**Hand-over after the visit to the stone yard**

The customer cuts stone slabs for worktops and cladding. Two people now wrestle each slab with slings, and edges break. They want a vacuum lifter that hangs from their crane, grips a slab from above, carries it flat and can stand it upright. One operator should do it all without muscle. Other yards want the same; plan on 300 a year. It is a middle-priced machine.

**Work**
- Full slabs to 3.2 x 1.9 m, 30 mm thick: carried flat. Rating 600 kg.
- Cut pieces to 2.5 x 1.2 m: turned from flat to upright in 12 s or less. Rating 300 kg.
- Smallest piece 1.2 x 0.6 m.
- Stone is often wet; slurry gets everywhere.

**Safety**
- EN 13155, with a proof load of twice the rating.
- If the air fails, the slab stays gripped until it is set down, and a half-turned piece stays where it is.
- A warning must sound before the grip falls below twice the load.
- The operator's hands on the handle stay at least 0.4 m clear of the widest slab's front edge. People will lean on the handle with 300 N.

**Room and mass**
- Parked: at most 2.2 m wide and 1.65 m front to back.
- At most 1.05 m from slab to top of the lifting point.
- At most 110 kg, since one person steers it all day.

**What is there**
- A 1 t crane hook, 35 mm thick at its seat.
- Shop air at 6 bar, with ISO 6150 B couplings. They can spare 200 l/min while gripping, and 300 for a few seconds.
- No mains at the hook. Anything on a battery must last a 10-hour shift.
- The hoist's pendant, 70 x 55 mm across and about 1 kg, needs a place at the operator's hands, with its buttons in reach.

The designer's answer:

## What the slab asks for

The ratings of 600 kg flat and 300 kg upright set the load cases.

- Flat: 5.89 kN straight down.
- Upright: 2.94 kN sliding down the pads, held by friction alone. The middle of a 30 mm slab then lies 101 mm behind the turning axis, which makes 297 Nm. With the pads' own weight I design for 340 Nm.
- Proof: 1200 kg without yield.
- Handle: 300 N down, drawn out.

## Three pads on a beam that turns

Two outer pads of 520 x 320 and a centre pad of 430 x 210 hang from one square beam. Inside the seals they cover 0.34 m². At 64 kPa of vacuum, where the alarm sounds, that is 21.7 kN: 3.7 times the flat load. With friction of 0.3 on wet stone it is 6.5 kN, or 2.2 times the upright load. At 73° of the turn the slab pulls too: 21.7 / (cos 73° + sin 73° / 0.3) = 6.2 kN, or 2.1 times. A 600 kg slab gripped 85 mm behind the beam, to hang level, prises at the outer pads. About the ends of their strips they hold 17.4 x 170 / (4.5 x 170 + 5.89 x 85) = 2.3 times that.

| Choice | Taken | Alternative | Why it loses |
|---|---|---|---|
| Pads | three | outer two only | 17.4 kN x 0.3 = 5.2 kN, 1.8 times the upright load |
| Beam | 50 square, wall 4, in S700MC | 40 square, wall 4 | about 470 N/mm² at proof and 1050 at the edges of its holes, against 700; its ends would also sink about twice as far |
| Turning | two cylinders, bore 80 | one in the middle | needs bore 104, so a 125, where the centre pad's clamp sits |
| Handle | slides 305 | fixed | 1.35 m of reach makes 1.70 m parked |

With the centre pad shut off, each outer pad pulls 2.94 kN at 554 mm outside its pivot. That is 1.63 kNm and about 165 N/mm² in the beam, 330 at proof. S355 would leave only 7% to its yield, so the tube is S700MC, with 700.

The outer pads slide on the beam, and sprung pins lock them in holes. At 380 from the middle they span 1080 mm, for the smallest pieces.

The beam's ends sink under load. A rigid centre pad would then carry nearly all of a stiff slab, 5.9 kN against the 4.3 it holds. So it floats 14 mm on two springs of 87 N/mm. Preloaded by 2 mm and drawn down 6, they carry 2 x 87 x 8 = 1.4 kN. Two rubber shear pads let it give by up to 4.5 mm across the beam when the slab is upright.

The edge of an index hole sees about three times the stress around it. The holes at 380 are the nearest to the pivots, 415 mm inside the pads' outermost place. At proof the centre pad takes 2.5 kN and each outer pad 4.6. That makes 1.92 kNm there, 196 N/mm² in the wall and about 590 at the edge, against 700. With the centre pad shut off it would be about 750, so the flat rating then falls to 500 kg, which gives 620, and 330 x 500 / 600 = 275 in the beam at its pivots.

## Standing the slab up

Two cylinders of 80 x 200 push cranks of radius 142 on the beam. At 5 bar, less a tenth for seals, they give 4.53 kN. Their lever is 114 mm flat and 89 mm upright, so the torque is least at the end: 403 Nm against 340. The slab turns its underside away from the operator.

A pilot check valve is screwed into each cylinder port, so no hose holds the slab. Throttles in the same valves set the speed.

## Hanging it from one eye

An eye above the beam would leave an upright slab hanging 101 mm off the hook's line. The head plate is therefore joggled, which puts the eye 55 mm behind the beam, between the slab and the lifter's own forward weight.

The offset costs bending: about 6.8 kN x 55 mm = 370 Nm, entering through two leg tops 50 wide. In 10 mm plate alone that is about 225 N/mm², 450 at proof. A 15 mm gusset on each leg takes it: its welds see about 90 N/mm², 180 at proof, against some 240 for fillets in S355.

## Suction that cannot let go by accident

A three-stage ejector makes the vacuum from shop air, with no motor in the slurry. It empties a 2.2 litre tank through a non-return valve. I estimate 1.1 litres of pads, hoses and filter, so the tank holds about twice what it must serve.

One sleeve joins pads and tank. Pushed right, it shuts the vent at 7.7 mm, passes its catch at 12 and joins the pads only at 12.7. Nothing grips until the catch is in, and the tank never opens to the vent. Pulling it off should take about 80 N, to be tested. A snag could do that too, so the sleeve needs a latch with its own release. This need is missed: how the latch falls in by itself, and how one hand frees it and pulls the sleeve, has to be worked out.

The battery runs only the alarm and an air saver. The saver's valve is normally open, so a flat battery leaves suction running. It also silences the alarm, so the controller bleeps the buzzer once a tenth of the charge is left. With the buzzer's own current that is 0.2 Ah / 0.15 A = 1.3 h, time enough to set the slab down and charge the pack. The voltage that marks this point is taken from the pack's discharge curve.

## A handle beyond the slab's edge

Two box rails of 65 x 38 x 2 carry the control box, and guide the handle's tubes in acetal bearings. A ball in each rail locks the handle in or out. With 300 N on the middle of the drawn-out handle, each rail sees about 80 N/mm² at its hose window, where the top wall is cut away. With all of it on one grip, the nearer side takes 387 N: about 200 N/mm² in the rail and 190 in the slide tube. Stainless 304 yields at about 205, so the slide tubes are duplex 1.4462, with about 450.

## Pieces and how they are made

At 300 a year, moulds and castings would not pay. Shapes follow from plate, tube and bar.

| Pieces | Material | Process and what it asks |
|---|---|---|
| Yoke | S355, stubs S235 | laser, saw, turning, milling, welding; collars bored after welding, so that they line up |
| Beam; cranks | S700MC; S355 | tube sawn and drilled; plate laser cut, pin holes reamed |
| Pivots | CuSn12 bushes, C45 journals, brass washers | turned, washers laser cut; journals crowned for the beam's bending |
| Pad plates, guide blocks, manifolds, ejector body | aluminium 6061-T6 | milled; straight drillings only |
| Seals; friction strips | foam; EPDM rubber | die cut, so flat and of one thickness |
| Carriers, tank | S235 and S355 | laser and saw, welded |
| Rails; slide tubes | S355; duplex 1.4462 | tube cut to length; inserts chamfered for its corners |
| Slide valve | stainless 303 stem, 6061 sleeve and pipes | turned |
| Box, pendant holder | DC01, 1.5 mm | laser and press brake |
| Rating plates | aluminium 5052, 1 mm | laser cut, anodised, laser marked |
| Ejector nozzle, diffuser | brass, acetal | turned |

Bought: cylinders, forks, holding valves, joystick valve, regulator, filter, shut-offs, gauges, sensors, battery with dock, fittings and screws.

## Order of assembly

1. Weld, bore and paint the yoke. Press in the bushes, fit the journals, thread the beam through.
2. Clamp on the centre pad and cranks. Set both forks to one gauge, 96 mm from the pin to the rod's shoulder, and lock them; pin the cylinders.
3. Build each handle tube on the bench and slide its rail over it. Close both sides onto the slide valve, then slip the rails over the yoke's stubs and clamp them.
4. Fit tray, tank, ejector and manifolds; lay hoses and leads; close the cover.
5. Slide on the outer pads and fit their end stops. Test for leaks, then proof load.

## Check against the brief

| Target | Verdict |
|---|---|
| 600 kg flat, 300 kg upright | flat met by calculation, 2.3 times at the alarm against 2; upright not shown, as 2.1 times needs the friction of 0.3, to be tested on wet stone. Below 0.28 it takes larger pads or a lower rating |
| Turn in 12 s | to be tested; throttles set for 8 to 9 s |
| Largest slab | to be tested: 690 mm overhangs the pads front and back, or 775 behind when it is gripped to hang level; that is 1.9 N/mm² on average across a 600 kg slab, and more beside the pads |
| Smallest piece 1.2 x 0.6 m | met: 1.08 x 0.52 m |
| EN 13155, twice the load | beam met by calculation: at most 275 N/mm² in it and 620 at the edges of its index holes, against 700; the 14 mm crown over the hook's eye to be worked out; proof load to be done. Missed: the latch on the slide valve's sleeve |
| Air failure | tank and check valves provided; holding time and creep to be tested |
| Warning above twice the load | flat met by calculation, 3.7 centred and 2.3 gripped to hang level; upright 2.1, which rests on the friction of 0.3 and is to be tested |
| Hands 0.4 m clear | met at the grips: 0.45 m, handle out and slab centred; missed at the joystick |
| 300 N on the handle | met by calculation, with all of it on one grip: 200 N/mm² in the rail against 355, and 190 in the slide tube against about 450 |
| 2.2 x 1.65 x 1.05 m | met: 1.91 x 1.47 x 0.91 m |
| 110 kg | budget 87 kg, sum of the pieces nearer 96; to be weighed |
| 200 and 300 l/min | met by calculation: 170 through the 1.8 nozzle, 260 while turning |
| 10-hour shift | to be tested: 2 Ah / 0.12 A = 16.7 h, if the saver's valve holds on the reduced current that I estimate |
| Hook, coupling, pendant | met: eye 54 wide for the hook's 35, 600 + 96 kg on its 1 t, ISO 6150 B plug, pocket 79 x 63 on the handlebar for 70 x 55 |
| Wet and slurry | filter with water bowl, drains; life to be tested |
| Middle price | not costed; bought parts and shop hours at 300 a year to be priced before release |

Weak spots:

- One fixed eye cannot trim every state. Empty, the lifter should hang about 15° handle down and need some 150 N to level. Is that lift little enough for the buyer, who wants no muscle? A centred 600 kg slab should hang about 5° down and need 150 N + 5.89 kN x 55 mm / 1.17 m = 430 N, which is too much. It must be gripped with its middle some 85 mm behind the beam, where it hangs level. A 300 kg piece would need 115 mm, but one 1.2 m deep may go only 100 mm behind, to keep its top edge under the hook; that leaves about 40 N.
- A piece to be turned must be gripped within 700 mm of its future top edge, or that edge meets the hook. Only the operator's eye prevents that, so this need is missed. A feeler valve there must cut the tilt line off from the joystick and vent it in time; its mount and hoses have to be worked out, and its stopping distance is to be tested.
- Joystick and slide valve sit 0.83 and 0.78 m from the beam, above a 1.9 m slab. The slide valve can stay, as it is worked only while the slab lies on its support. The joystick moves a hanging piece, so it must go to the handlebar. This need is missed: its mount there, and hoses that follow the handle's 305 mm, have to be worked out.
- With a pad shut off, the ratings are cut. Without the centre pad they are 500 kg flat, for the beam's holes, and, at the worst angle of the turn, 17.4 x 6.2 / 21.7 / 2 = 2.5 kN, or 250 kg, upright, if the friction of 0.3 proves true. Without an outer pad, nothing may be lifted: a 600 kg slab hung level could load the centre pad with 5.9 kN, against the 4.3 it holds. A plate on each side of the box, beside the shut-offs, says so, but its 260 kg upright must become 250.
- The turn uses 199.5 of the 200 mm stroke, so both forks are set to one gauge, and must be again whenever a cylinder is changed.

The model that follows has no latch on the sleeve, no feeler valve and no joystick on the handlebar. All three hold up its release, and so does the buyer's answer.

design.py (build123d, millimetres) builds the pieces and their assembly, and ends with product, the parts list, where each made piece names the folder of its shop programs. Its other words: bodies: what moves as one, the first standing still; joins: how the copies of a body hold; joints: a tree, each at 0 in the pose drawn; stops: copies that meet at the end of a range; loops: pins that close a linkage; followers: pushed along until they touch; springs: their two ends; order: each copy with the way it comes from, and how far; show: about six seconds of the product at work; stands: false if it is held, hung or bolted down; mounted: what a wall, door or bench holds; carries: the load of its use; yearly: how many are made in a year; spec: the ratings, loads, sizes and flows of such a product; drives: what moves each axis; tools: tool points with their payload; harnesses: wires and cables with their ends, holds and runs, cut to length; fills: oil, gas, sand, potting or vacuum in a vessel, not drawn. Part 1 of 6:

FILE: design.py
"""Air-powered three-pad vacuum lifter with powered tilt: 600 kg flat, 300 kg upright."""

from functools import cache
from math import atan2, copysign, cos, degrees, hypot, radians, sin, sqrt, tan

from build123d import *


RIGHT, LEFT, BACK, FRONT, UP, DOWN = (1, 0, 0), (-1, 0, 0), (0, 1, 0), (0, -1, 0), (0, 0, 1), (0, 0, -1)
ORIGIN = (0, 0, 0)
SIDES = (-1, 1)
CUT = Mode.SUBTRACT

# Threads: major diameter and pitch. G is ISO 228.
M3, M4, M5, M6, M8, M10 = (3, 0.5), (4, 0.7), (5, 0.8), (6, 1), (8, 1.25), (10, 1.5)
M10_FINE, M12_FINE, M14_FINE, M20_FINE, M33_FINE = (10, 1), (12, 1), (14, 1), (20, 1.5), (33, 1.5)
G18, G14, G38 = (9.73, 0.907), (13.16, 1.337), (16.66, 1.337)
CLEAR = {3: 3.4, 4: 4.5, 5: 5.5, 6: 6.6, 8: 9, 10: 11}
SUNK_HEAD, POINT = 2.24, 0.3  # in diameters: an ISO 10642 head, and a drill's point
TAP_LEAD, RELIEF = 2, 2  # in pitches: the drill past a blind thread, and the groove behind a turned one
PORT_DEPTH = {G18: 8.5, G14: 12.5, G38: 12.5}

# Beam
AXIS_Z = 89
BEAM, BEAM_WALL, BEAM_R, BEAM_LENGTH = 50, 4, 6, 1696
PAD_X = 795
INDEX_X, INDEX_HOLE = (505, 685, PAD_X), 10.5
CLOSE_INDEX_X = 380  # locks an outer pad beside the centre one; no hole lies nearer the pivots, where the beam bends most
BEAM_PLUG_CAP, BEAM_PLUG_SKIRT = 12, 20
END_STOP_X = 841  # a screw's head on the beam's back keeps the carrier on

# Pads
PAD_W, PAD_L, PAD_R, PAD_T, PAD_TOP, PAD_EDGE = 320, 520, 60, 15, 20, 5
CENTRE_W, CENTRE_L, CENTRE_R, CENTRE_RIM = 430, 210, 50, 12
SEAL_W, SEAL_INSET, SEAL_T, CENTRE_SEAL_T = 14, 4, 10, 12
PAD_GAP = PAD_TOP - PAD_T
PAD_PORT, CENTRE_PORT = (100, -130), (122, -70)
UNION_L, UNION_NUT_L = 31, 13
SCREEN_D, SCREEN_T = 20, 2
STRIP_L, STRIP_W, STRIP_R, STRIP_T, STRIP_POCKET, STRIP_X, CENTRE_STRIP_Y = 340, 25, 10, 5, 3, 74.5, 20.5
BASE_W, BASE_L, BASE_T, BASE_BOLTS = 138, 238, 10, (108, 208)
PAD_WASHER_T, PAD_BOLT_L = 3, 22
PAD_THREAD, PAD_DRILL = 11.3, 13.6  # blind, so that no bolt reaches the vacuum; its 9 of thread strip at about 30 kN, and it takes 25 N m
BASE_WINDOW = (60, 60)  # it saves weight, under the post
CENTRE_BASE_W, CENTRE_BASE_L, CENTRE_BOLTS = 208, 108, (178, 82)
BASE_TOP = PAD_TOP + BASE_T
CARRIER_TRAVEL = PAD_X - PAD_W / 2 - CENTRE_W / 2

# Carriers and index plungers
POST, POST_WALL, POST_TOP, POST_CAP_T = 80, 4, 139, 8
POST_R, SLIDE_WINDOW, SIGHT_WINDOW, SIGHT_Z, WINDOW_R = 6, BEAM + 0.8, 52, 87, 4
WINDOW_ROCK = 1  # more room under the beam, so that the pad stays flat on the slab while the beam bends
CARRIER_OVERRUN = END_STOP_X - 5 - POST / 2 - PAD_X
PLUNGER_HEX, PLUNGER_HEX_H, PLUNGER_UP = 27, 9, 12
PLUNGER_DOWN, PLUNGER_BORE, PLUNGER_ROOF, PLUNGER_GUIDE = 23, 14, 6, 8
INDEX_D, INDEX_NOSE, INDEX_COLLAR, INDEX_LIFT = 10, 9, 6, 8
INDEX_SPRING_Z = POST_TOP - PLUNGER_DOWN + INDEX_COLLAR
INDEX_SPRING_L = POST_TOP + PLUNGER_ROOF - INDEX_SPRING_Z
INDEX_SPRING = (1.1, 12.5, 7, 34)  # wire, outside, active coils, free length
KNOB_THREAD = 13
SADDLE_W, SADDLE_T, SADDLE_X, SADDLE_SCREW_Y, SADDLE_CAP_T = 89, 12, 32, 37, 6
SADDLE_PLAY, SADDLE_FLOOR_W = 4.5, 48  # the play is on each side of the beam
SHEAR_PAD, SHEAR_PAD_R, SHEAR_PAD_T, SHEAR_PAD_FITTED = (40, 36), 4, 10, 8.5
SADDLE_FLOOR_TOP, SADDLE_TOP = (AXIS_Z + s * (BEAM / 2 + SHEAR_PAD_FITTED) for s in SIDES)
CLAMP_GAP = 0.5
HANGER_L, HANGER_T, HANGER_WINDOW = 122, 8, (36, 44)  # the centre pad hangs from it on two springs
HANGER_TOP = BASE_TOP + HANGER_T
SADDLE_H, SADDLE_THREAD = SADDLE_TOP - HANGER_TOP, 14
FLOAT_Y, FLOAT_TRAVEL, FLOAT_GUIDE, FLOAT_SHANK, FLOAT_HEX, FLOAT_HEAD_T, FLOAT_THREAD = 44, 14, 15, 17, 24, 7, 9.5
FLOAT_BOSS = 28  # the centre base swells to this round each pin
FLOAT_SPRING, FLOAT_SPRING_L = (5, 28, 6, 63), 61  # wire, outside, active coils, free length; fitted

# Yoke
COLLAR_X, COLLAR_D, COLLAR_L, COLLAR_BORE = 241.5, 95, 60, 85
JOURNAL_D, JOURNAL_L, BEAM_SEAT = 80, COLLAR_L + 2.6, BEAM + 0.6  # the seat takes the coated beam
JOURNAL_LAND, GREASE_HOLE, DISC_THREAD = 26, 9, 13
THRUST_T, DISC_T, DISC_SCREW_R = 1, 6, 33
LEG_W, LEG_D, LEG_WALL, LEG_R, LEG_LEAN = 50, 30, 3, 6, 8
LEG_TOP_X, LEG_TOP_Z, LEG_CAP_T = 154, 742, 10
LEG_CAP_LAND, LEG_CAP_WELD = 10, 2  # behind the leg, for the fillets above and below; the chamfer for the flush weld round the rest
VENT_D, VENT_DROP, INLET_HOLE = 3, 25, 13.5
HEAD_T, HEAD_BEND_R, HEAD_BEND = 10, 12, 60
HEAD_Y, HEAD_Z = -10, LEG_TOP_Z + LEG_CAP_T
HEAD_KNEE, HEAD_OFFSET, HEAD_H, HEAD_TOP_R, HEAD_SLOPE = 40, 60, 160, 67, 41
HEAD_HALF = (177.5, 174, 118)  # half widths at the foot, below the joggle and above it
EYE_TOP, EYE_FOOT = (119, 27), (102, 19.5)  # height above the plate's foot, radius
HEAD_SLOT_X, HEAD_SLOT_W, HEAD_SLOT_Z, HEAD_SLOT_RUN = 126.5, 18, 25, 26
GUSSET_X, GUSSET_T, GUSSET_SKEW, GUSSET_WAIST, GUSSET_R = 145, 15, 38, 10, 20
GUSSET_HEEL, GUSSET_NOSE = LEG_D / 2 - HEAD_Y, (32, 48)  # behind the head plate's front; from the heel along the gusset and up
LUG_T, LUG_GAP, LUG_R = 8, 33, 22
CROSSBAR_H, CROSSBAR_D, CROSSBAR_R = 40, 20, 2
RAIL_PIN_Y, RAIL_PIN_D = -42, 6
STUB_L, STUB_SCREW_Y, STUB_PITCH, STUB_THREAD, STUB_WELD = 100, -63, (46, 74), 17, 5
STUB_WINDOW_Y, STUB_WINDOW, STUB_WINDOW_R = -77, (30, 50), 10  # it saves weight
RAIL_CLAMP, RAIL_CLAMP_T = (63, 94), 5
INLET_DROP, CLIP_DROP, CLIP_REACH, CLIP_RISE = 100, (236, 346, 456), 12, 5.5  # down the right leg

# Tilt drive: two ISO 15552 cylinders, 80 x 200
CYLINDER_X, PIVOT_Y, PIVOT_Z = 72, -36, 737
CRANK_Y, CRANK_Z, CRANK_T, CRANK_BOSS_R = -103, 98, 18, 22  # pin from the beam's axis; the thickest coated plate still enters the fork
CRANK_JAW, CRANK_SCREW_Z, CRANK_CAP_Y, CRANK_THREAD = 43, 33, 39, 14
CYLINDER_LEAN = degrees(atan2(PIVOT_Y - CRANK_Y, PIVOT_Z - AXIS_Z - CRANK_Z))
PIN_TO_PIN = hypot(PIVOT_Y - CRANK_Y, PIVOT_Z - AXIS_Z - CRANK_Z)
BORE, STROKE, ROD_D, BARREL_D, BARREL_L = 80, 200, 25, 88, 250
CAP, CAP_H, TIE_SQUARE, TIE_D, SPIGOT_D, NOSE_L = 95, 35, 72, 12, 45, 20
CAP_SPIGOT, CAP_WALL, CAP_RING = 6, 10, (76, 2.5)  # into the barrel; behind the pocket; the O-ring
TIE_THREAD, TIE_NUT_D, TIE_NUT_L = 17, 16, 28
PISTON_L = BARREL_L - 2 * CAP_SPIGOT - STROKE
PISTON_SEAT, CUP_ROOT, CUP_W, CUP_LAND, BAND_ROOT, BAND_W = (18, 1.5), 68, 8, 3, 75, 8
CUSHION_D, CUSHION_L, CUSHION_POCKET, CUSHION_SEAL = 30, 24, 32, (38, 5, 2)  # the seal: outside, wide, and its land
NEEDLE_AT, NEEDLE_SEAT_Y, BYPASS_Y, BYPASS_D = (14, -26.5), 27, 30, 3  # cushion screw beside the port
NEEDLE_NECK, NEEDLE_THREAD, NEEDLE_RING_Z, NEEDLE_L = 6, 6, 14.5, 19
ROD_BEARING, ROD_SEAL, SEAL_CLIP = (30, 18), (35, 8), (37, 1.5)  # outside and length
EYE_W, EYE_DROP, EYE_PLATE, EYE_R, EYE_FLANK, EYE_ROOT_R = 32, 35, 14, 20, 15, 12
EYE_BUSH, EYE_RECESS, EYE_COUNTERBORE = (23, 30), (SPIGOT_D + 0.1, 4.5), (17, 8)  # diameter and depth
REAR_FACE = EYE_DROP + EYE_PLATE
FRONT_FACE = REAR_FACE + 2 * CAP_H + BARREL_L
CROWN = REAR_FACE + CAP_H + CAP_SPIGOT  # from the pin down to the piston
PIN_D, PIN_HEAD_D, PIN_HEAD_T, PIN_GROOVE_D, CIRCLIP_T, PIN_PLAY = 20, 25, 3, 19, 1.2, 0.2
FORK, FORK_GAP, FORK_REACH, ROD_THREAD, ROD_SHOULDER = 40, 20.2, 80, 40, 96  # ISO 8140; measured up from the pin

# Rails and handle
RAIL_X, RAIL_Z, RAIL_W, RAIL_H, RAIL_WALL, RAIL_R = 172.5, 172, 65, 38, 2, 4
RAIL_BACK, RAIL_FRONT = -CROSSBAR_D / 2, -852
RAIL_TOP, RAIL_BOTTOM, RAIL_INSIDE = RAIL_Z + RAIL_H / 2, RAIL_Z - RAIL_H / 2, RAIL_X - RAIL_W / 2
# Stubs, bearings and guide blocks enter the smallest tube of EN 10219, 60.1 x 33.1 inside, with corners up to R2.8 inside and its seam in the outer wall
INSERT_W, GUIDE_W, INSERT_H, INSERT_EDGE = 58, 59.5, 33, 2.5
GUIDE_FACE, GUIDE_EDGE = RAIL_W / 2 - RAIL_WALL, 3  # a guide block lies against the rail's inner wall, and its chamfers there clear the whole corner
GUIDE_SHIFT = GUIDE_FACE - GUIDE_W / 2
INSERT_LOW = RAIL_WALL - RAIL_H / 2  # they lie on the rail's floor
INSERT_HIGH = INSERT_LOW + INSERT_H
HOSE_WINDOW_Y, HOSE_WINDOW_X, HOSE_WINDOW, HOSE_WINDOW_R = -320, 170, (50, 60), 15
HOSE_EXIT_Y, HOSE_EXIT, HOSE_EXIT_R = -160, (64, 22), 10
BEARING_L, BEARING_BORE = 25, 30.3
GUIDE_L, GUIDE_BORE, GUIDE_SCREW_X, GUIDE_SCREW_Y, GUIDE_THREAD = 85, 30.5, 22.5, -806.5, 13
GUIDE_FRONT = RAIL_FRONT + BEARING_L
GUIDE_BACK = GUIDE_FRONT + GUIDE_L
VACUUM_WAY = (22.7, 7)  # passage in a guide block: inward of the tube and above it
VACUUM_WAY_D, VACUUM_WAY_L, VACUUM_PORT_Z, VACUUM_PORT_L = 8, 47, 2.5, 12.5
VACUUM_PIPE_D, VACUUM_PIPE_BORE, VACUUM_PIPE_L = 10, 6, 368  # between its threads
AIR_WAY_X, AIR_WAYS = 23, ((-766, 10.5), (-775, 0), (-784, -10.5))  # A, P and B: port along the rail, height
AIR_WAY_D, RISER_D, AIR_WAY_PAST, AIR_THREAD, TIP_ROOM = 4.2, 5, 1, 7, (5, 0.6)
PORT_SOCKET, PORT_TUBE_HOLE, PORT_TUBE_L, PORT_TUBE_THREAD, PORT_TUBE_BORE, PORT_RING_Z = (6.5, 5), 7, 7, 5, 2.7, -4.9
END_PLATE_T, END_SCREWS = 5, (48, 16)
TUBE_D, TUBE_BORE, HANDLE_TRAVEL = 30, 26, 305
TUBE_BACK, TUBE_HORN = GUIDE_BACK + HANDLE_TRAVEL, 11  # its coped end stops short of the bar's axis
BAR_Y, BAR_D, BAR_WALL, BAR_L = -1116, 25, 2.5, 660
GRIP_L, GRIP_D, GRIP_END = 122, 40, 334
TEE_D, TEE_L, TEE_BORE, BUSH_Y = 34, 64, BAR_D + 0.5, -1072
PUSH_D, PUSH_WAIST, PUSH_TRAVEL, BUTTON_Y = 10, 4.5, 8, -1143
BUTTON_COLLAR, BUTTON_BUSH = (15, 1.5), (12, 4)  # diameter and length of its flange, and of what sits in the tee
PUSH_HOLE, BAR_HOLE, BUSH_BORE, BUSH_L = PUSH_D + 0.2, PUSH_D + 1, PUSH_D + 0.5, 24
BALL_D, BALL_Y, BALL_WAIST, LOCK_HOLE = 15, -420, 3.2, 12.5  # the ball stands 3 into its hole, and 2.1 in the largest tube
BALL_DROP = (PUSH_D - BALL_WAIST) / 2
BALL_CAGE, WAIST_R = BALL_D + 0.2, BALL_D / 2 + 1.5  # the ball drops clear with the rod 1 out of place
PLUG_D, PLUG_L, PLUG_SPIGOT, PLUG_PIN_Y, SPRING_PIN_D = 32.8, 61, 25, TUBE_BACK - 13, 5
PLUG_FUNNEL, PUSH_NOSE = (23, 8), (6.8, 9, 4)  # diameter and length; the last is the length of the nose's point
PUSH_END_Y, PUSH_SPRING_L = BALL_Y + 15, 23  # the rod's shoulder; the free spring lies wholly behind the ball
PUSH_SPRING = (0.9, 9, 8, 31)  # wire, outside, active coils, free length
CAGE_DEPTH = 12  # the ball sinks 0.5 further than the waist lets it
PLUG_FLOOR = PUSH_END_Y + PUSH_SPRING_L - TUBE_BACK
STOP_PIN_Y = TUBE_BACK + PLUG_L + SPRING_PIN_D / 2
HOLDER_X, HOLDER_W, HOLDER_D, HOLDER_H, HOLDER_RISE, HOLDER_LEAN = -48, 82, 66, 135, 61, 9.5
HOLDER_NOTCH_W, HOLDER_SILL = 56, 38

# Slide valve
VALVE_Y, PIPE_D, PIPE_BORE, PIPE_COLLAR = -783, 26, 10, 6
FLANGE_D, FLANGE_T, FLANGE_CIRCLE = 40, 4, 32
PIPE_HOLE, FLANGE_THREAD = 25, 7
FLANGE_RING, FLANGE_GROOVE = (16, 2.5), (16, 22.8, 1.85)  # the groove: inside, outside, deep
SLEEVE_X, SLEEVE_L, SLEEVE_D, SLEEVE_TRAVEL = -18, 62, 45, 14
STEM_L, STEM_THREAD, STOP_NUT_HEX, STOP_NUT_T, STOP_RING_D, STOP_RING_T = SLEEVE_L + SLEEVE_TRAVEL, 38, 30, 18, 41, 7
STOP_THREAD, SLIP_D, SLIP_END, SLIP_TRAVEL, SLIP_RING, SLIP_RING_X = STOP_RING_T + 10, 17, 44, 7, (13.5, 2), 38  # left of the stem's shoulder
SLEEVE_RINGS, TANK_HOLES, PAD_HOLES, LAND_END = (4.5, 26.5, 37.5), 22.5, 42.2, 53.5  # from the sleeve's left end at "off"
SLEEVE_GROOVE, SLEEVE_LIP = (PIPE_D + 4.1, 3.4), (PIPE_D + 1, 1.5)  # diameter and width; the air passes under the lip left of the middle ring
CROSS_HOLE, CROSS_HOLE_PAST, STEM_D = 3, 1, PIPE_D - 0.1
TANK_DIP, PAD_DIP = (0.4, 1.8, 1.2), (1.15, 2, 2)  # the grooves in which the cross holes open: depth, half the floor, ramp
DETENT_X, DETENT_WIRE, DETENT_ARC, DETENT_FREE = 57, 1.6, 300, 23.2  # the last is the free ring's bore
DETENT_ROOT, DETENT_CREST, DETENT_RAMP, DETENT_FLANK = 24.3, 25.5, 6, 16  # its track: a gentle ramp out of "off", a steeper flank into "on"
DETENT_R, DETENT_GROOVE = (DETENT_ROOT + DETENT_WIRE) / 2, (29.2, 1.8)
DETENT_PLAY = DETENT_GROOVE[1] - DETENT_WIRE

# Joystick valve
STICK_X, STICK_Y, STICK_Z, STICK_SWING = 177, -829, 213, 15
STICK_SCREWS, STICK_DOWEL = ((168, -762), (168, -783), (190, -770)), (152, -754)  # M3, only four threads in the rail's wall: the slide tube runs below
STICK_SIDES, STICK_L, STICK_H, STICK_FOOT = (-32, 24), 54, 20, RAIL_TOP - STICK_Z  # from here on, from the lever's pivot
HOUSING_W, HOUSING_L, HOUSING_TOP, LEVER_R = 35, 32, 3, 12.5
LEVER_PIN, LEVER_ROD, LEVER_BALL = (4, 30), (6, 60), 5.5
SPOOL_Y, SPOOL_Z, SPOOL_D, SPOOL_NECK, SPOOL_TAIL = AIR_WAYS[1][0] - STICK_Y, -10, 8, 5, 24
SPOOL_PITCH, SPOOL_GALLERY, SPOOL_LAP, SPOOL_WAY = 9, (10.5, 4), 0.7, 3.5
SPOOL_FRONT, SPOOL_TRAVEL = SPOOL_Y - STICK_L / 2, -SPOOL_Z * sin(radians(STICK_SWING))
CENTRING_SPRING, SPOOL_STUD_L = (7, 9, 12), 8
SPOOL_SHOULDER = SPOOL_FRONT - CENTRING_SPRING[2]
EXHAUST_Y, EXHAUST_THREAD = [SPOOL_Y + s * 2 * SPOOL_PITCH for s in SIDES], 6
STICK_PORT_Y, DRILLING_PLUG_L = [SPOOL_Y + k * SPOOL_PITCH for k in (1, 0, -1)], 3

# Control box
SHEET, SHEET_R, SEAM, LIP = 1.5, 2, 0.2, 18
BOX_HALF, BOX_BACK, BOX_BROW, BOX_FRONT, BOX_TOP, PANEL_LEAN = 205, -182, -383, -450, 332, 30
BOX_CHIN = BOX_TOP - (BOX_BROW - BOX_FRONT) / tan(radians(PANEL_LEAN))
FLOOR, TRAY_HALF, TRAY_BACK = RAIL_TOP + SHEET, BOX_HALF - SHEET, BOX_BACK - SHEET
TRAY_STUD_Y, SIDE_SCREW, LIP_SCREW_X, LIP_SCREW_Z = -205, (-277, 201), (-170, 0, 170), 321
STUD_HOLE = 7  # passes the flange of an M5 weld stud
MANIFOLD_Y, MANIFOLD_W, MANIFOLD_L, MANIFOLD_H = -392, 30, 82, 36.5
MANIFOLD_X, PORT_Z, PORT_PITCH = BOX_HALF - MANIFOLD_W / 2, 213, 44  # a shutoff's handle swings past its neighbour as it is screwed in
MANIFOLD_STUD, MANIFOLD_THREAD, GALLERY_L = (9, 35), 11, (MANIFOLD_L + PORT_PITCH) / 2
ALARM_AT, ALARM_W, ALARM_H, ALARM_R, OVERLAY_T = (-108.5, -76.5), 106, 74, 2, 1  # on the panel, from the middle of its top edge
DISPLAY_AT, DISPLAY_W, DISPLAY_H = (-133.5, -66.5), 32, 19
BUZZER_AT, BUZZER_D = (-82.5, -80), 37
MODE_AT, MODE_D = (-104.5, -57), 14
TEST_AT, TEST_D = (-134.5, -99), 24
BOARD_DEPTH, BOARD_T, BOARD_HOLES = 14, 1.6, (96, 64)
GAUGES = {"Pressure": ((15, -75), 40), "Vacuum": ((123, -75), 63)}  # place, case
GAUGE_DEPTH = 26
BATTERY_Y, BATTERY_Z, BATTERY_STEM_D, BATTERY_STEM_L = -246, 229, 34, 45
BATTERY_HEAD, BATTERY_HALF = 40, 23
CATCH_ROOT, CATCH_PAD_W, CATCH_W, CATCH_T, CATCH_SLOT, CATCH_ROOM = -32, 14, 6, 1.6, 0.8, 2.5  # the pack's two sprung catches
CATCH_BARB, CATCH_RIBS, CATCH_PRESS = (8, 14, 1), (-4, -7, -10), 2.5  # face, tip and height of the barb; finger ribs; degrees that free it
DOCK_STUD_X, DOCK_STUD_PITCH, DOCK_FOOT_T, DOCK_HALF = -148, 28, 4.5, 20
REGULATOR_X, AIR_Y, AIR_Z = 113, -252, 305
BRACKET_T, BRACKET_Z, BRACKET_SCREW_Z, BRACKET_SCREW_PITCH = 2, 319, 301, 26
SOLENOID_COIL = (22, 28, 15, 45)  # high, long, and from where to where ahead of the valve's axis
GROMMET_X = 147
TIE_MOUNT, TIE_MOUNT_H = 19, 4.5
RATING_PLATE, RATING_PLATE_T, RATING_PLATE_AT = (120, 56), 1, (-285, 293)  # on each side of the cover, beside the shutoffs

# Holding valves, measured from the cylinders' ports, and non-return valve in the tank
CHECK_D, CHECK_H, CHECK_BORE, CHECK_FLOOR, CHECK_SEAT = 22, 53, 10, 12, 26
CHECK_PORTS, CHECK_PORT_X = (30, 46), 15  # heights of inlet and pilot, and how far they stand out
THROTTLE_Z, THROTTLE_D, THROTTLE_L, THROTTLE_X, THROTTLE_WAY = 8, 4, 19, 3, 3
PILOT_BORE, PILOT_ROOM, PILOT_L, PILOT_STEM, PILOT_STROKE = 12, (35, 48), 6, 3, 2.5
LINE_CLAMP_X, LINE_CLAMP_T, LINE_PITCH, LINE_CLAMP_THREAD = (5, 45), 9, 18, 11
SEAT_D, SEAT_T, CHECK_BALL, BALL_SPRING = 5, 3, 7, (5.2, 6.2)
BALL_RISE = sqrt(CHECK_BALL ** 2 - SEAT_D ** 2) / 2
BALL_SPRING_Z = BALL_RISE + sqrt(CHECK_BALL ** 2 - BALL_SPRING[0] ** 2) / 2
NON_RETURN_SEAT, NON_RETURN_BORE = 17, 9

# Filter regulator, vacuum filter and solenoid valve, measured from their ports' axes
REGULATOR_HALF, REGULATOR_DECK, BONNET_COLLAR, BONNET_D, BONNET_TOP, BONNET_WALL = 20, BRACKET_Z - AIR_Z, 24, 24, 58, 2
DIAPHRAGM_D, DIAPHRAGM_ROOM, DIAPHRAGM_T, SPRING_PLATE_T, SET_SPRING = 30, 26, 1, 2, (12.4, 18, 35)
BONNET_FLANGE, BONNET_FOOT = 37, REGULATOR_DECK - BONNET_WALL
POPPET_ROOM, POPPET_SEAT, POPPET_FLOOR, POPPET_Z, POPPET_STEM, SPINDLE_SQUARE = 10, -3, -11, -7, 2.5, 4
BOWL_WALL, ELEMENT, BOWL_FEED_X, FILTER_HALF, FILTER_DECK = 2, (10, 14, 30), 10.7, 24, 12
REGULATOR_BOWL, TRAP_BOWL, BOWL_DRAIN = (32, 82), (44, 88), (8, 12)  # diameter and length
BOWL_PITCH, BOWL_THREAD = 1.5, 6
SOLENOID_HALF, SOLENOID_SEAT, SOLENOID_LIFT, ORIFICE = 12, 3, 1.5, 3
CORE_D, CORE_BORE, POLE_TOP, CORE_TOP, PLUNGER_PIN, PLUNGER_SPRING = 12, 10, 28, 52, 3, (4, 5.2, 10)

# Reserve tank, 2.2 litres, and three-stage ejector
TANK_X, TANK_Y, TANK_L, TANK_W, TANK_H, TANK_WALL, TANK_R, TANK_END_T = -22, -267, 192, 160, 80, 3, 6, 6
TANK_Z, TANK_STUDS = FLOOR + TANK_H / 2, (160, 120)
SENSOR_PORT, VALVE_PORT, DRAIN_PORT = (-16, 24), (-51, 28), (42, -28)  # in its ends, from their middles
EJECTOR_X, EJECTOR_Y, EJECTOR_L, EJECTOR_W, EJECTOR_H = -55, -307, 110, 36, 26  # it blows backward, out of the box
SILENCER_D, SILENCER_L, SILENCER_HOLE = 24, 52, 27
EJECTOR_SCREWS = [(x, s * 13) for x in (19, 65.5, 96) for s in SIDES]
STAGES, SUCTION_D, INLET_THREAD, STACK_THREAD = (32, 54, 77), 8, 10, 7.5
NOZZLE_START, DIFFUSER_START, NOZZLE_TIP, DIFFUSER_END = 8.2, 24, 33, 101  # along the jet, from the body's inlet face
NOZZLE_MOUTH, NOZZLE_D, NOZZLE_EXIT = (6, 21), 1.8, (2.4, 28)  # diameter, and where it meets the throat
DIFFUSER_MOUTH, DIFFUSER_BORES, DIFFUSER_WINDOWS, DIFFUSER_WAIST = (7, 35), (3.2, 5, 7), (5, 4, 6), 10
TANK_PAD_T, GASKET_T, FLAP_PLATE_T, GALLERY_H, FLAP_HOLE, FLAP_ROOM = 12, 1, 6, 3.5, 7, (16, 4)
GALLERY, GALLERY_R = (STAGES[2] - STAGES[0] + 14, 14), 6
TANK_PAD_TOP = FLOOR + TANK_H + TANK_PAD_T
EJECTOR_FOOT = TANK_PAD_TOP + 2 * GASKET_T + FLAP_PLATE_T
EJECTOR_AXIS = AIR_Z - EJECTOR_FOOT
EJECTOR_BORES, EJECTOR_STEPS, EJECTOR_RINGS = (11, 12, 13, 14), (23, 46, 68), (19, 41, 63, 90)
TANK_HOLE, TANK_HOLE_D = (EJECTOR_X - TANK_X, EJECTOR_Y + STAGES[1] - TANK_Y), 14

# Push-in fittings: thread length, body across, height of an elbow's branch, its reach, length of a straight one
FITTING_THREAD, FITTING_BODY = {M5: 4, G18: 6, G14: 8, G38: 9}, {4: 9, 6: 10, 8: 13.5}
ELBOW_RISE, ELBOW_REACH, FITTING_L = 14, 22, 18
PORT_TEE_BRANCH, PORT_TEE_RUN = 14, 32
SOLENOID_L, TEE_RUN, SENSOR_L = 35, 31, 48
BRANCH_X = REGULATOR_X - REGULATOR_HALF - TEE_RUN / 2
TANK_FACES = [TANK_X + s * (TANK_L / 2 + TANK_END_T) for s in SIDES]
FILTER_AT = (112, -318)
FILTER_STRAP, FILTER_STRAP_T, FILTER_STRAP_X = (64, 42), 4, -22  # its middle, from the filter's
FILTER_SCREWS, FILTER_THREAD = ((-14, -14), (2, 14)), 8


# ---------------------------------------------------------------- features

def polar(centre, radius, angle):
    return centre[0] + radius * cos(radians(angle)), centre[1] + radius * sin(radians(angle))


def corners(pitch, centre=(0, 0)):
    return [(centre[0] + a * pitch[0] / 2, centre[1] + b * pitch[1] / 2) for a in SIDES for b in SIDES]


def seat(at, way, across=None):
    """A place whose z points along way."""
    return Plane(at, x_dir=across or (BACK if way[0] else RIGHT), z_dir=way).location


def outline(*points):
    """A face from corners (u, v) or (u, v, radius)."""
    with BuildSketch(mode=Mode.PRIVATE) as face:
        Polygon(*[p[:2] for p in points], align=None)
        for u, v, *radius in points:
            if radius:
                fillet(face.vertices().sort_by_distance((u, v, 0))[0], radius[0])
    return face.sketch


def rounded(width, height, radius, wall=0, at=(0, 0)):
    """A rounded rectangle; with a wall, the section of a tube."""
    with BuildSketch(mode=Mode.PRIVATE) as face:
        with Locations(at):
            RectangleRounded(width, height, radius)
            if wall:
                RectangleRounded(width - 2 * wall, height - 2 * wall, radius - wall, mode=CUT)
    return face.sketch


def folded(line, thickness=SHEET, radius=SHEET_R):
    """The section of a bent sheet that lies to the left of line."""
    points = [Vector(*p) for p in line]
    ways = [(b - a).normalized() for a, b in zip(points, points[1:])]
    near, far = [], []
    for p, a, b in zip(points, ways[:1] + ways, ways + ways[-1:]):
        q = p + Vector(-a.Y - b.Y, a.X + b.X) * (thickness / (1 + a.dot(b)))
        bend = a.cross(b).Z
        radii = [(), ()] if abs(bend) < 1e-9 else [(radius + thickness,), (radius,)][::1 if bend > 0 else -1]
        near.append((p.X, p.Y, *radii[0]))
        far.append((q.X, q.Y, *radii[1]))
    return outline(*near, *far[::-1])


def prism(face, start, end, plane=Plane.XY, mode=Mode.ADD):
    extrude(plane.offset(start) * face, end - start, dir=plane.z_dir, mode=mode)


def block(xs, ys, zs, mode=Mode.ADD):
    with Locations(tuple(sum(span) / 2 for span in (xs, ys, zs))):
        Box(*(abs(b - a) for a, b in (xs, ys, zs)), mode=mode)


def boss(at, way, diameter, length, mode=Mode.ADD):
    with Locations(seat(at, way)):
        Cylinder(diameter / 2, length, align=(Align.CENTER, Align.CENTER, Align.MIN), mode=mode)


def drill(at, way, diameter, depth):
    boss(at, way, diameter, depth, CUT)


def hexagon(at, way, flats, length, mode=Mode.ADD):
    prism(outline(*[polar((0, 0), flats / sqrt(3), 60 * k) for k in range(6)]), 0, length, Plane(seat(at, way)), mode)


def turned(*profile, at=ORIGIN, way=UP, mode=Mode.ADD):
    """Revolves (diameter, height) or (diameter, height, fillet) about way."""
    face = outline(*[(p[0] / 2, *p[1:]) for p in profile])
    revolve(seat(at, way) * (Plane.XZ * face), Axis(at, way), mode=mode)


def countersink(at, way, size, depth):
    """For ISO 10642."""
    turned((0, 0), (SUNK_HEAD * size, 0), (CLEAR[size], (SUNK_HEAD * size - CLEAR[size]) / 2), (CLEAR[size], depth), (0, depth), at=at, way=way, mode=CUT)


def drilled(at, way, diameter, depth):
    """A blind hole that ends in the drill's point."""
    turned((0, 0), (diameter, 0), (diameter, depth), (0, depth + POINT * diameter), at=at, way=way, mode=CUT)


def core_of(thread):
    return round(thread[0] - thread[1], 1)


def blind_thread(at, way, thread, length):
    drilled(at, way, core_of(thread), length + TAP_LEAD * thread[1])
    drill(at, way, thread[0], length)


def thread_end(thread, tip, shoulder):
    """The profile of a turned thread, from its chamfered tip to the relief at its shoulder."""
    size, pitch = thread
    root, way = round(size - 1.6 * pitch, 1), copysign(1, shoulder - tip)
    relief = shoulder - way * RELIEF * pitch
    return [(root, tip), (size, tip + way * (size - root) / 2), (size, relief), (root, relief), (root, shoulder)]


def groove(at, way, inner, outer, width):
    turned((inner, -width / 2), (outer, -width / 2), (outer, width / 2), (inner, width / 2), at=at, way=way, mode=CUT)


ALONG_X, ALONG_Y = Plane.YZ, Plane.ZX  # sketches in (y, z) and in (z, x)


# ---------------------------------------------------------------- yoke

HEAD_ELBOW = HEAD_KNEE + HEAD_OFFSET / tan(radians(HEAD_BEND))


def head_section():
    return folded([(HEAD_OFFSET, HEAD_H + 5), (HEAD_OFFSET, HEAD_ELBOW), (0, HEAD_KNEE), (0, 0)], HEAD_T, HEAD_BEND_R)


def hook_eye():
    flank = -degrees(atan2(EYE_TOP[1] - EYE_FOOT[1], sqrt((EYE_TOP[0] - EYE_FOOT[0]) ** 2 - (EYE_TOP[1] - EYE_FOOT[1]) ** 2)))
    with BuildSketch(mode=Mode.PRIVATE) as face:
        for height, radius in (EYE_TOP, EYE_FOOT):
            with Locations((0, height)):
                Circle(radius)
        Polygon(*[polar((0, h), r, a) for (h, r), a in ((EYE_FOOT, flank), (EYE_TOP, flank), (EYE_TOP, 180 - flank), (EYE_FOOT, 180 - flank))], align=None)
    return face.sketch


@cache
def make_head_plate():
    """Joggled backward, so that the hook stands nearly over an upright slab."""
    foot, waist, neck = HEAD_HALF
    middle, lead = HEAD_BEND_R + HEAD_T / 2, tan(radians(HEAD_BEND / 2))
    lower = (HEAD_BEND_R + HEAD_T, HEAD_KNEE - (HEAD_BEND_R + HEAD_T) * lead)
    upper = (HEAD_OFFSET - HEAD_BEND_R, HEAD_ELBOW + HEAD_BEND_R * lead)
    angles = [HEAD_BEND * k / 4 for k in range(5)]
    joggle = [(polar(lower, middle, 180 - a), a) for a in angles] + [(polar(upper, middle, -a), a) for a in angles[::-1]]
    runs = [0]
    for (p, _), (q, _) in zip(joggle, joggle[1:]):
        runs.append(runs[-1] + hypot(q[0] - p[0], q[1] - p[1]))
    stations = [((HEAD_T / 2, 0), 0, foot)] + [(p, a, waist + (neck - waist) * s / runs[-1]) for (p, a), s in zip(joggle, runs)]
    scrap = Solid.make_loft([Wire.make_polygon([(x, *polar(p, side * 0.7 * HEAD_T, -a)) for x, side in ((half, -1), (half, 1), (foot + 20, 1), (foot + 20, -1))])
                             for p, a, half in stations], ruled=True)
    apex = HEAD_H + HEAD_TOP_R * (1 / cos(radians(HEAD_SLOPE)) - 1)
    slope = Plane((0, 0, HEAD_KNEE), x_dir=RIGHT, z_dir=(0, -cos(radians(HEAD_BEND)), sin(radians(HEAD_BEND))))
    slot_end = polar((0, HEAD_KNEE), HEAD_SLOT_RUN, 90 - HEAD_BEND)
    with BuildPart() as part:
        prism(head_section(), -foot - 5, foot + 5, ALONG_X)
        add([scrap, scrap.mirror(Plane.YZ)], mode=CUT)
        prism(outline((-foot - 20, upper[1]), (-neck, upper[1]), (0, apex, HEAD_TOP_R), (neck, upper[1]), (foot + 20, upper[1]), (foot + 20, apex + 5), (-foot - 20, apex + 5)),
              -HEAD_OFFSET - 2 * HEAD_T, -HEAD_OFFSET + HEAD_T, Plane.XZ, CUT)
        prism(hook_eye(), -HEAD_OFFSET - HEAD_T, -HEAD_OFFSET, Plane.XZ, CUT)
        for x in (-HEAD_SLOT_X, 0, HEAD_SLOT_X):
            drill((x, -1, HEAD_SLOT_Z), BACK, HEAD_SLOT_W, HEAD_T + 2)
            with Locations(slope * Pos(x, HEAD_SLOT_RUN, -HEAD_T / 2)):
                Cylinder(HEAD_SLOT_W / 2, HEAD_T + 2, mode=CUT)
            prism(outline((-1, HEAD_SLOT_Z), (2 * HEAD_T, HEAD_SLOT_Z), polar(slot_end, 1.5 * HEAD_T, -HEAD_BEND), polar(slot_end, -2, -HEAD_BEND), (-1, HEAD_KNEE + 2)),
                  x - HEAD_SLOT_W / 2, x + HEAD_SLOT_W / 2, ALONG_X, CUT)
    return part.part


def gusset_plane(side):
    """Stands on the gusset's heel, and points back and toward the eye."""
    along = Vector(*polar((0, 0), 1, 90 + side * GUSSET_SKEW))
    return Plane((0, GUSSET_HEEL, 0), x_dir=along, z_dir=along.cross(Vector(UP)))


def gusset_blank():
    """Its front and top edges have stock for their bevels."""
    skew, (reach, chin) = radians(GUSSET_SKEW), GUSSET_NOSE
    bevel = GUSSET_T / 2 * tan(skew)
    front = (HEAD_T - GUSSET_HEEL) / cos(skew) - bevel - 1
    top = [(u, HEAD_KNEE - HEAD_T / sin(radians(HEAD_BEND)) + (GUSSET_HEEL + (u + bevel) * cos(skew)) / tan(radians(HEAD_BEND)) + 1) for u in (reach, front)]
    return outline((front, 0), (0, 0), (0, GUSSET_WAIST, GUSSET_R), (reach, chin), *top)


def head_gusset(side):
    """Stands on a leg's cap and props the joggle along its tapered edge up to the second bend. At the rated load, its welds see about 90 N/mm2."""
    blank, plate = gusset_blank(), head_section()
    with BuildPart() as part:
        prism(blank, -GUSSET_T / 2, GUSSET_T / 2, gusset_plane(side))
        for ahead in (0, HEAD_T / 2):
            prism(Pos(-ahead, 0) * plate, -LEG_W, LEG_W, ALONG_X, CUT)
    return part.part


@cache
def make_left_gusset():
    return head_gusset(-1)


@cache
def make_right_gusset():
    return head_gusset(1)


@cache
def make_cylinder_lug():
    root = (HEAD_Y - PIVOT_Y, HEAD_Z - PIVOT_Z)
    heel, toe = (root[0] + 8, root[1]), (root[0] + 6, root[1] + HEAD_KNEE)
    plate = Pos(*root) * head_section()
    with BuildPart() as part:
        with BuildSketch(ALONG_X):
            with BuildLine():
                nose = CenterArc((0, 0), LUG_R, -30, -160)
                TangentArc(nose @ 1, toe, tangent=nose % 1)
                Polyline(toe, heel, nose @ 0)
            make_face()
            add(plate, mode=CUT)
            Circle(PIN_D / 2, mode=CUT)
        extrude(amount=LUG_T / 2, both=True)
    return part.part


def leg_x(z):
    return LEG_TOP_X + (LEG_TOP_Z - z) * tan(radians(LEG_LEAN))


RIGHT_LEG = Pos(LEG_TOP_X, 0, LEG_TOP_Z) * Rot(0, -LEG_LEAN, 0)


@cache
def make_left_leg():
    """Mitred under its cap and coped onto its collar."""
    upright = RIGHT_LEG.inverse()
    with BuildPart() as part:
        prism(rounded(LEG_W, LEG_D, LEG_R, LEG_WALL), AXIS_Z - LEG_TOP_Z + 20, 10)
        with Locations(upright * Pos(LEG_TOP_X, 0, LEG_TOP_Z + LEG_W / 2)):
            Box(2 * LEG_W, LEG_W, LEG_W, mode=CUT)
        with Locations(upright * seat((COLLAR_X, 0, AXIS_Z), RIGHT)):
            Cylinder(COLLAR_D / 2, 2 * COLLAR_L, mode=CUT)
        drill((0, 0, -VENT_DROP), LEFT, VENT_D, LEG_W)  # weld vent
    return part.part


@cache
def make_right_leg():
    plain = make_left_leg()
    with BuildPart() as part:
        add(plain)
        drill((0, -LEG_D / 2, -INLET_DROP), BACK, INLET_HOLE, LEG_D)
        for drop in CLIP_DROP:
            drill((-CLIP_REACH, 0, -drop), BACK, M3[0], LEG_D)
    return part.part


@cache
def make_leg_cap():
    with BuildPart() as part:
        prism(rounded(LEG_W, LEG_D + LEG_CAP_LAND, LEG_R, at=(0, LEG_CAP_LAND / 2)), 0, LEG_CAP_T)
        chamfer(part.edges().group_by(Axis.Z)[0], LEG_CAP_WELD)
    return part.part


@cache
def make_crossbar():
    ends = [(leg_x(RAIL_Z + z) - LEG_W / 2 / cos(radians(LEG_LEAN)), z) for z in (-CROSSBAR_H, CROSSBAR_H)]
    with BuildPart() as part:
        prism(rounded(CROSSBAR_D, CROSSBAR_H, CROSSBAR_R), -COLLAR_X, COLLAR_X, ALONG_X)  # solid, as the handle twists it
        prism(outline(*ends, *[(-x, z) for x, z in ends[::-1]]), -CROSSBAR_D, CROSSBAR_D, Plane.XZ, Mode.INTERSECT)
        for x in LINE_CLAMP_X:
            blind_thread((x, -CROSSBAR_D / 2, 0), BACK, M5, LINE_CLAMP_THREAD)
    return part.part


def insert_section(width=INSERT_W, left=INSERT_EDGE, right=INSERT_EDGE):
    """Fits into a rail and lies on its floor; in (z, x). left and right: its chamfers."""
    low, high, half = INSERT_LOW, INSERT_HIGH, width / 2
    return outline((low, left - half), (low + left, -half), (high - left, -half), (high, left - half),
                   (high, half - right), (high - right, half), (low + right, half), (low, half - right))


STUB_SCREWS = corners(STUB_PITCH, (0, STUB_SCREW_Y))


@cache
def make_rail_stub():
    with BuildPart() as part:
        prism(insert_section(), -STUB_L, 0, ALONG_Y)
        for s, z in zip(SIDES, (INSERT_LOW, INSERT_HIGH)):  # the weld fills these chamfers, and is dressed flush
            prism(outline((s * INSERT_W / 2, 0), (s * INSERT_W / 2, -STUB_WELD), (s * (INSERT_W / 2 - STUB_WELD), 0)), INSERT_LOW, INSERT_HIGH, mode=CUT)
            prism(outline((0, z), (-STUB_WELD, z), (0, z - s * STUB_WELD)), -INSERT_W, INSERT_W, ALONG_X, CUT)
        drill((0, RAIL_PIN_Y - RAIL_BACK, INSERT_LOW), UP, RAIL_PIN_D, INSERT_H)
        prism(rounded(*STUB_WINDOW, STUB_WINDOW_R, at=(0, STUB_WINDOW_Y - RAIL_BACK)), INSERT_LOW, INSERT_HIGH, mode=CUT)
        for x, y in STUB_SCREWS:
            blind_thread((x, y - RAIL_BACK, INSERT_LOW), UP, M6, STUB_THREAD)
    return part.part


@cache
def make_rail_clamp():
    """Squeezes the rail's floor against the stub from wall to wall. With 300 N on the drawn-out handle, its front end carries 3.1 kN."""
    with BuildPart() as part:
        prism(rounded(*RAIL_CLAMP, 5), 0, RAIL_CLAMP_T)
        for x, y in corners(STUB_PITCH):
            drill((x, y, 0), UP, CLEAR[6], RAIL_CLAMP_T)
    return part.part


@cache
def make_collar():
    with BuildPart() as part:
        boss((-COLLAR_L / 2, 0, 0), RIGHT, COLLAR_D, COLLAR_L)
        drill((-COLLAR_L / 2, 0, 0), RIGHT, COLLAR_BORE, COLLAR_L)
        chamfer(part.edges().filter_by(GeomType.CIRCLE), 0.5)
        drill(ORIGIN, BACK, M10_FINE[0], COLLAR_D)  # grease nipple, and the way to the journal's set screw
    return part.part


@cache
def make_pivot_bush():
    half, outside = COLLAR_L / 2, COLLAR_BORE + 0.09
    with BuildPart() as part:
        turned((JOURNAL_D + 1, -half), (outside - 1, -half), (outside, 2 - half), (outside, half - 2), (outside - 1, half),
               (JOURNAL_D + 1, half), (JOURNAL_D, half - 0.5), (JOURNAL_D, 0.5 - half), way=RIGHT)
        drill((-6, 0, 0), RIGHT, JOURNAL_D + 1.5, 12)  # grease groove
        drill(ORIGIN, BACK, GREASE_HOLE, COLLAR_D)
    return part.part


DISC_SCREWS = [polar((0, 0), DISC_SCREW_R, 90 * k) for k in range(4)]


def beam_seat():
    return rounded(BEAM_SEAT, BEAM_SEAT, BEAM_R)


@cache
def make_journal():
    """Crowned, so that it clears the edges of the bush when the beam bends under the slab."""
    half = [(JOURNAL_D - 0.2, JOURNAL_LAND / 2), (JOURNAL_D - 0.7, JOURNAL_L / 2 - 0.5), (JOURNAL_D - 1.7, JOURNAL_L / 2), (0, JOURNAL_L / 2)]
    with BuildPart() as part:
        turned(*[(d, -x) for d, x in half[::-1]], *half, way=RIGHT)
        prism(beam_seat(), -JOURNAL_L, JOURNAL_L, ALONG_X, CUT)
        for s in SIDES:
            for y, z in DISC_SCREWS:
                blind_thread((s * JOURNAL_L / 2, y, z), (-s, 0, 0), M5, DISC_THREAD)
        drill(ORIGIN, BACK, M8[0], JOURNAL_D)
    return part.part


@cache
def make_thrust_washer():
    with BuildPart() as part:
        boss(ORIGIN, UP, COLLAR_D - 1, THRUST_T)
        drill(ORIGIN, UP, JOURNAL_D + 0.3, THRUST_T)
    return part.part


@cache
def make_pivot_disc():
    with BuildPart() as part:
        boss(ORIGIN, UP, COLLAR_D, DISC_T)
        prism(rounded(SLIDE_WINDOW, SLIDE_WINDOW, WINDOW_R), 0, DISC_T, mode=CUT)
        for x, y in DISC_SCREWS:
            countersink((x, y, DISC_T), DOWN, 5, DISC_T)
    return part.part


# ---------------------------------------------------------------- beam and tilt drive

@cache
def make_beam():
    with BuildPart() as part:
        prism(rounded(BEAM, BEAM, BEAM_R, BEAM_WALL), -BEAM_LENGTH / 2, BEAM_LENGTH / 2, ALONG_X)
        with Locations(*[(s * x, 0, BEAM / 2) for x in (*INDEX_X, CLOSE_INDEX_X) for s in SIDES]):
            Hole(INDEX_HOLE / 2, 2 * BEAM_WALL)
        for s in SIDES:
            drill((s * END_STOP_X, 0, 0), BACK, M6[0], BEAM)
    return part.part


@cache
def make_beam_plug():
    inside = BEAM - 2 * BEAM_WALL
    with BuildPart() as part:
        prism(rounded(BEAM, BEAM, 4), 0, BEAM_PLUG_CAP)
        fillet(part.edges().group_by(Axis.Z)[-1], 2)
        prism(rounded(inside, inside, 4, 3), -BEAM_PLUG_SKIRT, 0)  # its ribs are drawn as the tube and the stop screw have flattened them
        drill((0, 0, END_STOP_X - BEAM_LENGTH / 2), RIGHT, M6[0], BEAM)
    return part.part

@cache
def make_crank():
    """Reaches forward under the crossbar, then up to the fork; its cap clamps it on the beam."""
    nose, throat, half, jaw = CRANK_Y - CRANK_BOSS_R, CRANK_Y + CRANK_BOSS_R, BEAM / 2, BEAM_SEAT / 2
    with BuildPart() as part:
        prism(outline((-CLAMP_GAP, -CRANK_JAW), (-CLAMP_GAP, -jaw), (-half, -jaw, 5), (-half, jaw, 5), (-CLAMP_GAP, jaw), (-CLAMP_GAP, CRANK_JAW),
                      (throat, CRANK_JAW - 15, 25), (throat, CRANK_Z), (nose, CRANK_Z), (nose, -CRANK_JAW, 55)), -CRANK_T / 2, CRANK_T / 2, ALONG_X)
        boss((-CRANK_T / 2, CRANK_Y, CRANK_Z), RIGHT, 2 * CRANK_BOSS_R, CRANK_T)
        drill((-CRANK_T / 2, CRANK_Y, CRANK_Z), RIGHT, PIN_D, CRANK_T)
        for s in SIDES:
            blind_thread((0, -CLAMP_GAP, s * CRANK_SCREW_Z), FRONT, M8, CRANK_THREAD)
    return part.part


@cache
def make_crank_cap():
    """Its screws are tightened to 20 Nm."""
    half, jaw, back = BEAM / 2, BEAM_SEAT / 2, CRANK_CAP_Y + 4
    with BuildPart() as part:
        prism(outline((CLAMP_GAP, -CRANK_JAW), (CRANK_CAP_Y, -CRANK_JAW), (CRANK_CAP_Y, -half), (back, 4 - half), (back, half - 4), (CRANK_CAP_Y, half),
                      (CRANK_CAP_Y, CRANK_JAW), (CLAMP_GAP, CRANK_JAW), (CLAMP_GAP, jaw), (half, jaw, 5), (half, -jaw, 5), (CLAMP_GAP, -jaw)), -CRANK_T / 2, CRANK_T / 2, ALONG_X)
        for s in SIDES:
            drill((0, 0, s * CRANK_SCREW_Z), BACK, CLEAR[8], CRANK_CAP_Y)
    return part.part


def clevis_pin(grip):
    """Greased and pushed in by hand: plated, it has 0.06 of play in the reamed holes. Its head and a DIN 471 circlip keep it in."""
    start, shank = grip + PIN_PLAY, PIN_D - 0.08
    with BuildPart() as part:
        turned((0, -PIN_HEAD_T), (PIN_HEAD_D - 2, -PIN_HEAD_T), (PIN_HEAD_D, 1 - PIN_HEAD_T), (PIN_HEAD_D, 0), (shank, 0), (shank, start + 3), (shank - 2, start + 4), (0, start + 4))
        groove((0, 0, start + CIRCLIP_T / 2), UP, PIN_GROOVE_D, PIN_D + 1, CIRCLIP_T + 0.1)
    return part.part


@cache
def make_head_pin():
    return clevis_pin(LUG_GAP + 2 * LUG_T)


@cache
def make_crank_pin():
    return clevis_pin(FORK)


TIE_RODS = corners((TIE_SQUARE, TIE_SQUARE))


def eye_section():
    """The tongue on its plate, seen along the pin."""
    lean, half = radians(EYE_FLANK), CAP / 2
    root = EYE_R / cos(lean) + EYE_DROP * tan(lean)
    return outline((-half, -REAR_FACE), (half, -REAR_FACE), (half, -EYE_DROP), (root, -EYE_DROP, EYE_ROOT_R), (0, EYE_R / sin(lean), EYE_R), (-root, -EYE_DROP, EYE_ROOT_R), (-half, -EYE_DROP))


@cache
def make_cylinder_eye():
    """Has the mounting face of ISO 15552 size 80, and a narrower tongue and thicker pin than the catalogue eye. The origin is on the pin."""
    with BuildPart() as part:
        prism(rounded(CAP, CAP, 3), -REAR_FACE, -EYE_DROP)
        prism(eye_section(), -EYE_W / 2, EYE_W / 2, ALONG_X)
        drill((-EYE_W / 2, 0, 0), RIGHT, EYE_BUSH[0], EYE_W)
        drill((0, 0, -REAR_FACE), UP, *EYE_RECESS)
        with Locations(*[(x, y, -EYE_DROP) for x, y in TIE_RODS]):
            CounterBoreHole(CLEAR[10] / 2, EYE_COUNTERBORE[0] / 2, EYE_COUNTERBORE[1], EYE_PLATE)
    return part.part


CAP_INSIDE = -CAP_H - CAP_SPIGOT  # the face that the piston meets
CAP_RING_Z, CUSHION_SEAL_Z = -CAP_H - CAP_SPIGOT / 2, CAP_INSIDE + CUSHION_SEAL[2]
ROD_SEAL_Z, ROD_CROWN = ROD_BEARING[1] - CAP_WALL, PIN_TO_PIN - ROD_SHOULDER - CROWN
CUP_Z = (-CUP_LAND, CUP_LAND - PISTON_L)  # the lips look outward


def cylinder_cap(spigot):
    """From its outer face at z = 0 down into the barrel; the G3/8 port looks backward.

    Over the last 18 of the stroke the cushion seal shuts the pocket, and the air leaves past the cushion screw.
    """
    x, z = NEEDLE_AT
    prism(rounded(CAP, CAP, 3), -CAP_H, 0)
    turned((0, 0), (SPIGOT_D, 0), (SPIGOT_D, spigot, 2), (0, spigot))
    # Port and inside
    boss((0, 0, -CAP_H), DOWN, BORE - 0.1, CAP_SPIGOT)
    groove((0, 0, CAP_RING_Z), UP, CAP_RING[0], BORE, 3.4)
    drill((0, 0, CAP_INSIDE), UP, CUSHION_POCKET, -CAP_INSIDE - CAP_WALL)
    drill((0, 0, CUSHION_SEAL_Z), UP, *CUSHION_SEAL[:2])
    drill((0, CAP / 2, -CAP_H / 2), FRONT, G38[0], PORT_DEPTH[G38])
    drill((0, 0, -CAP_H / 2), BACK, 8, CAP / 2)
    drill((x, CAP / 2, z), FRONT, M6[0], CAP / 2 - NEEDLE_SEAT_Y)
    drill((x, CAP / 2, z), FRONT, BYPASS_D, CAP / 2)
    drill((x, BYPASS_Y, z), DOWN, BYPASS_D, CAP_H)


@cache
def make_cylinder_rear_cap():
    with BuildPart() as part:
        cylinder_cap(4)
        for x, y in TIE_RODS:  # the tie rods from below, the eye's screws from above
            drill((x, y, 0), DOWN, M10[0], CAP_H)
    return part.part
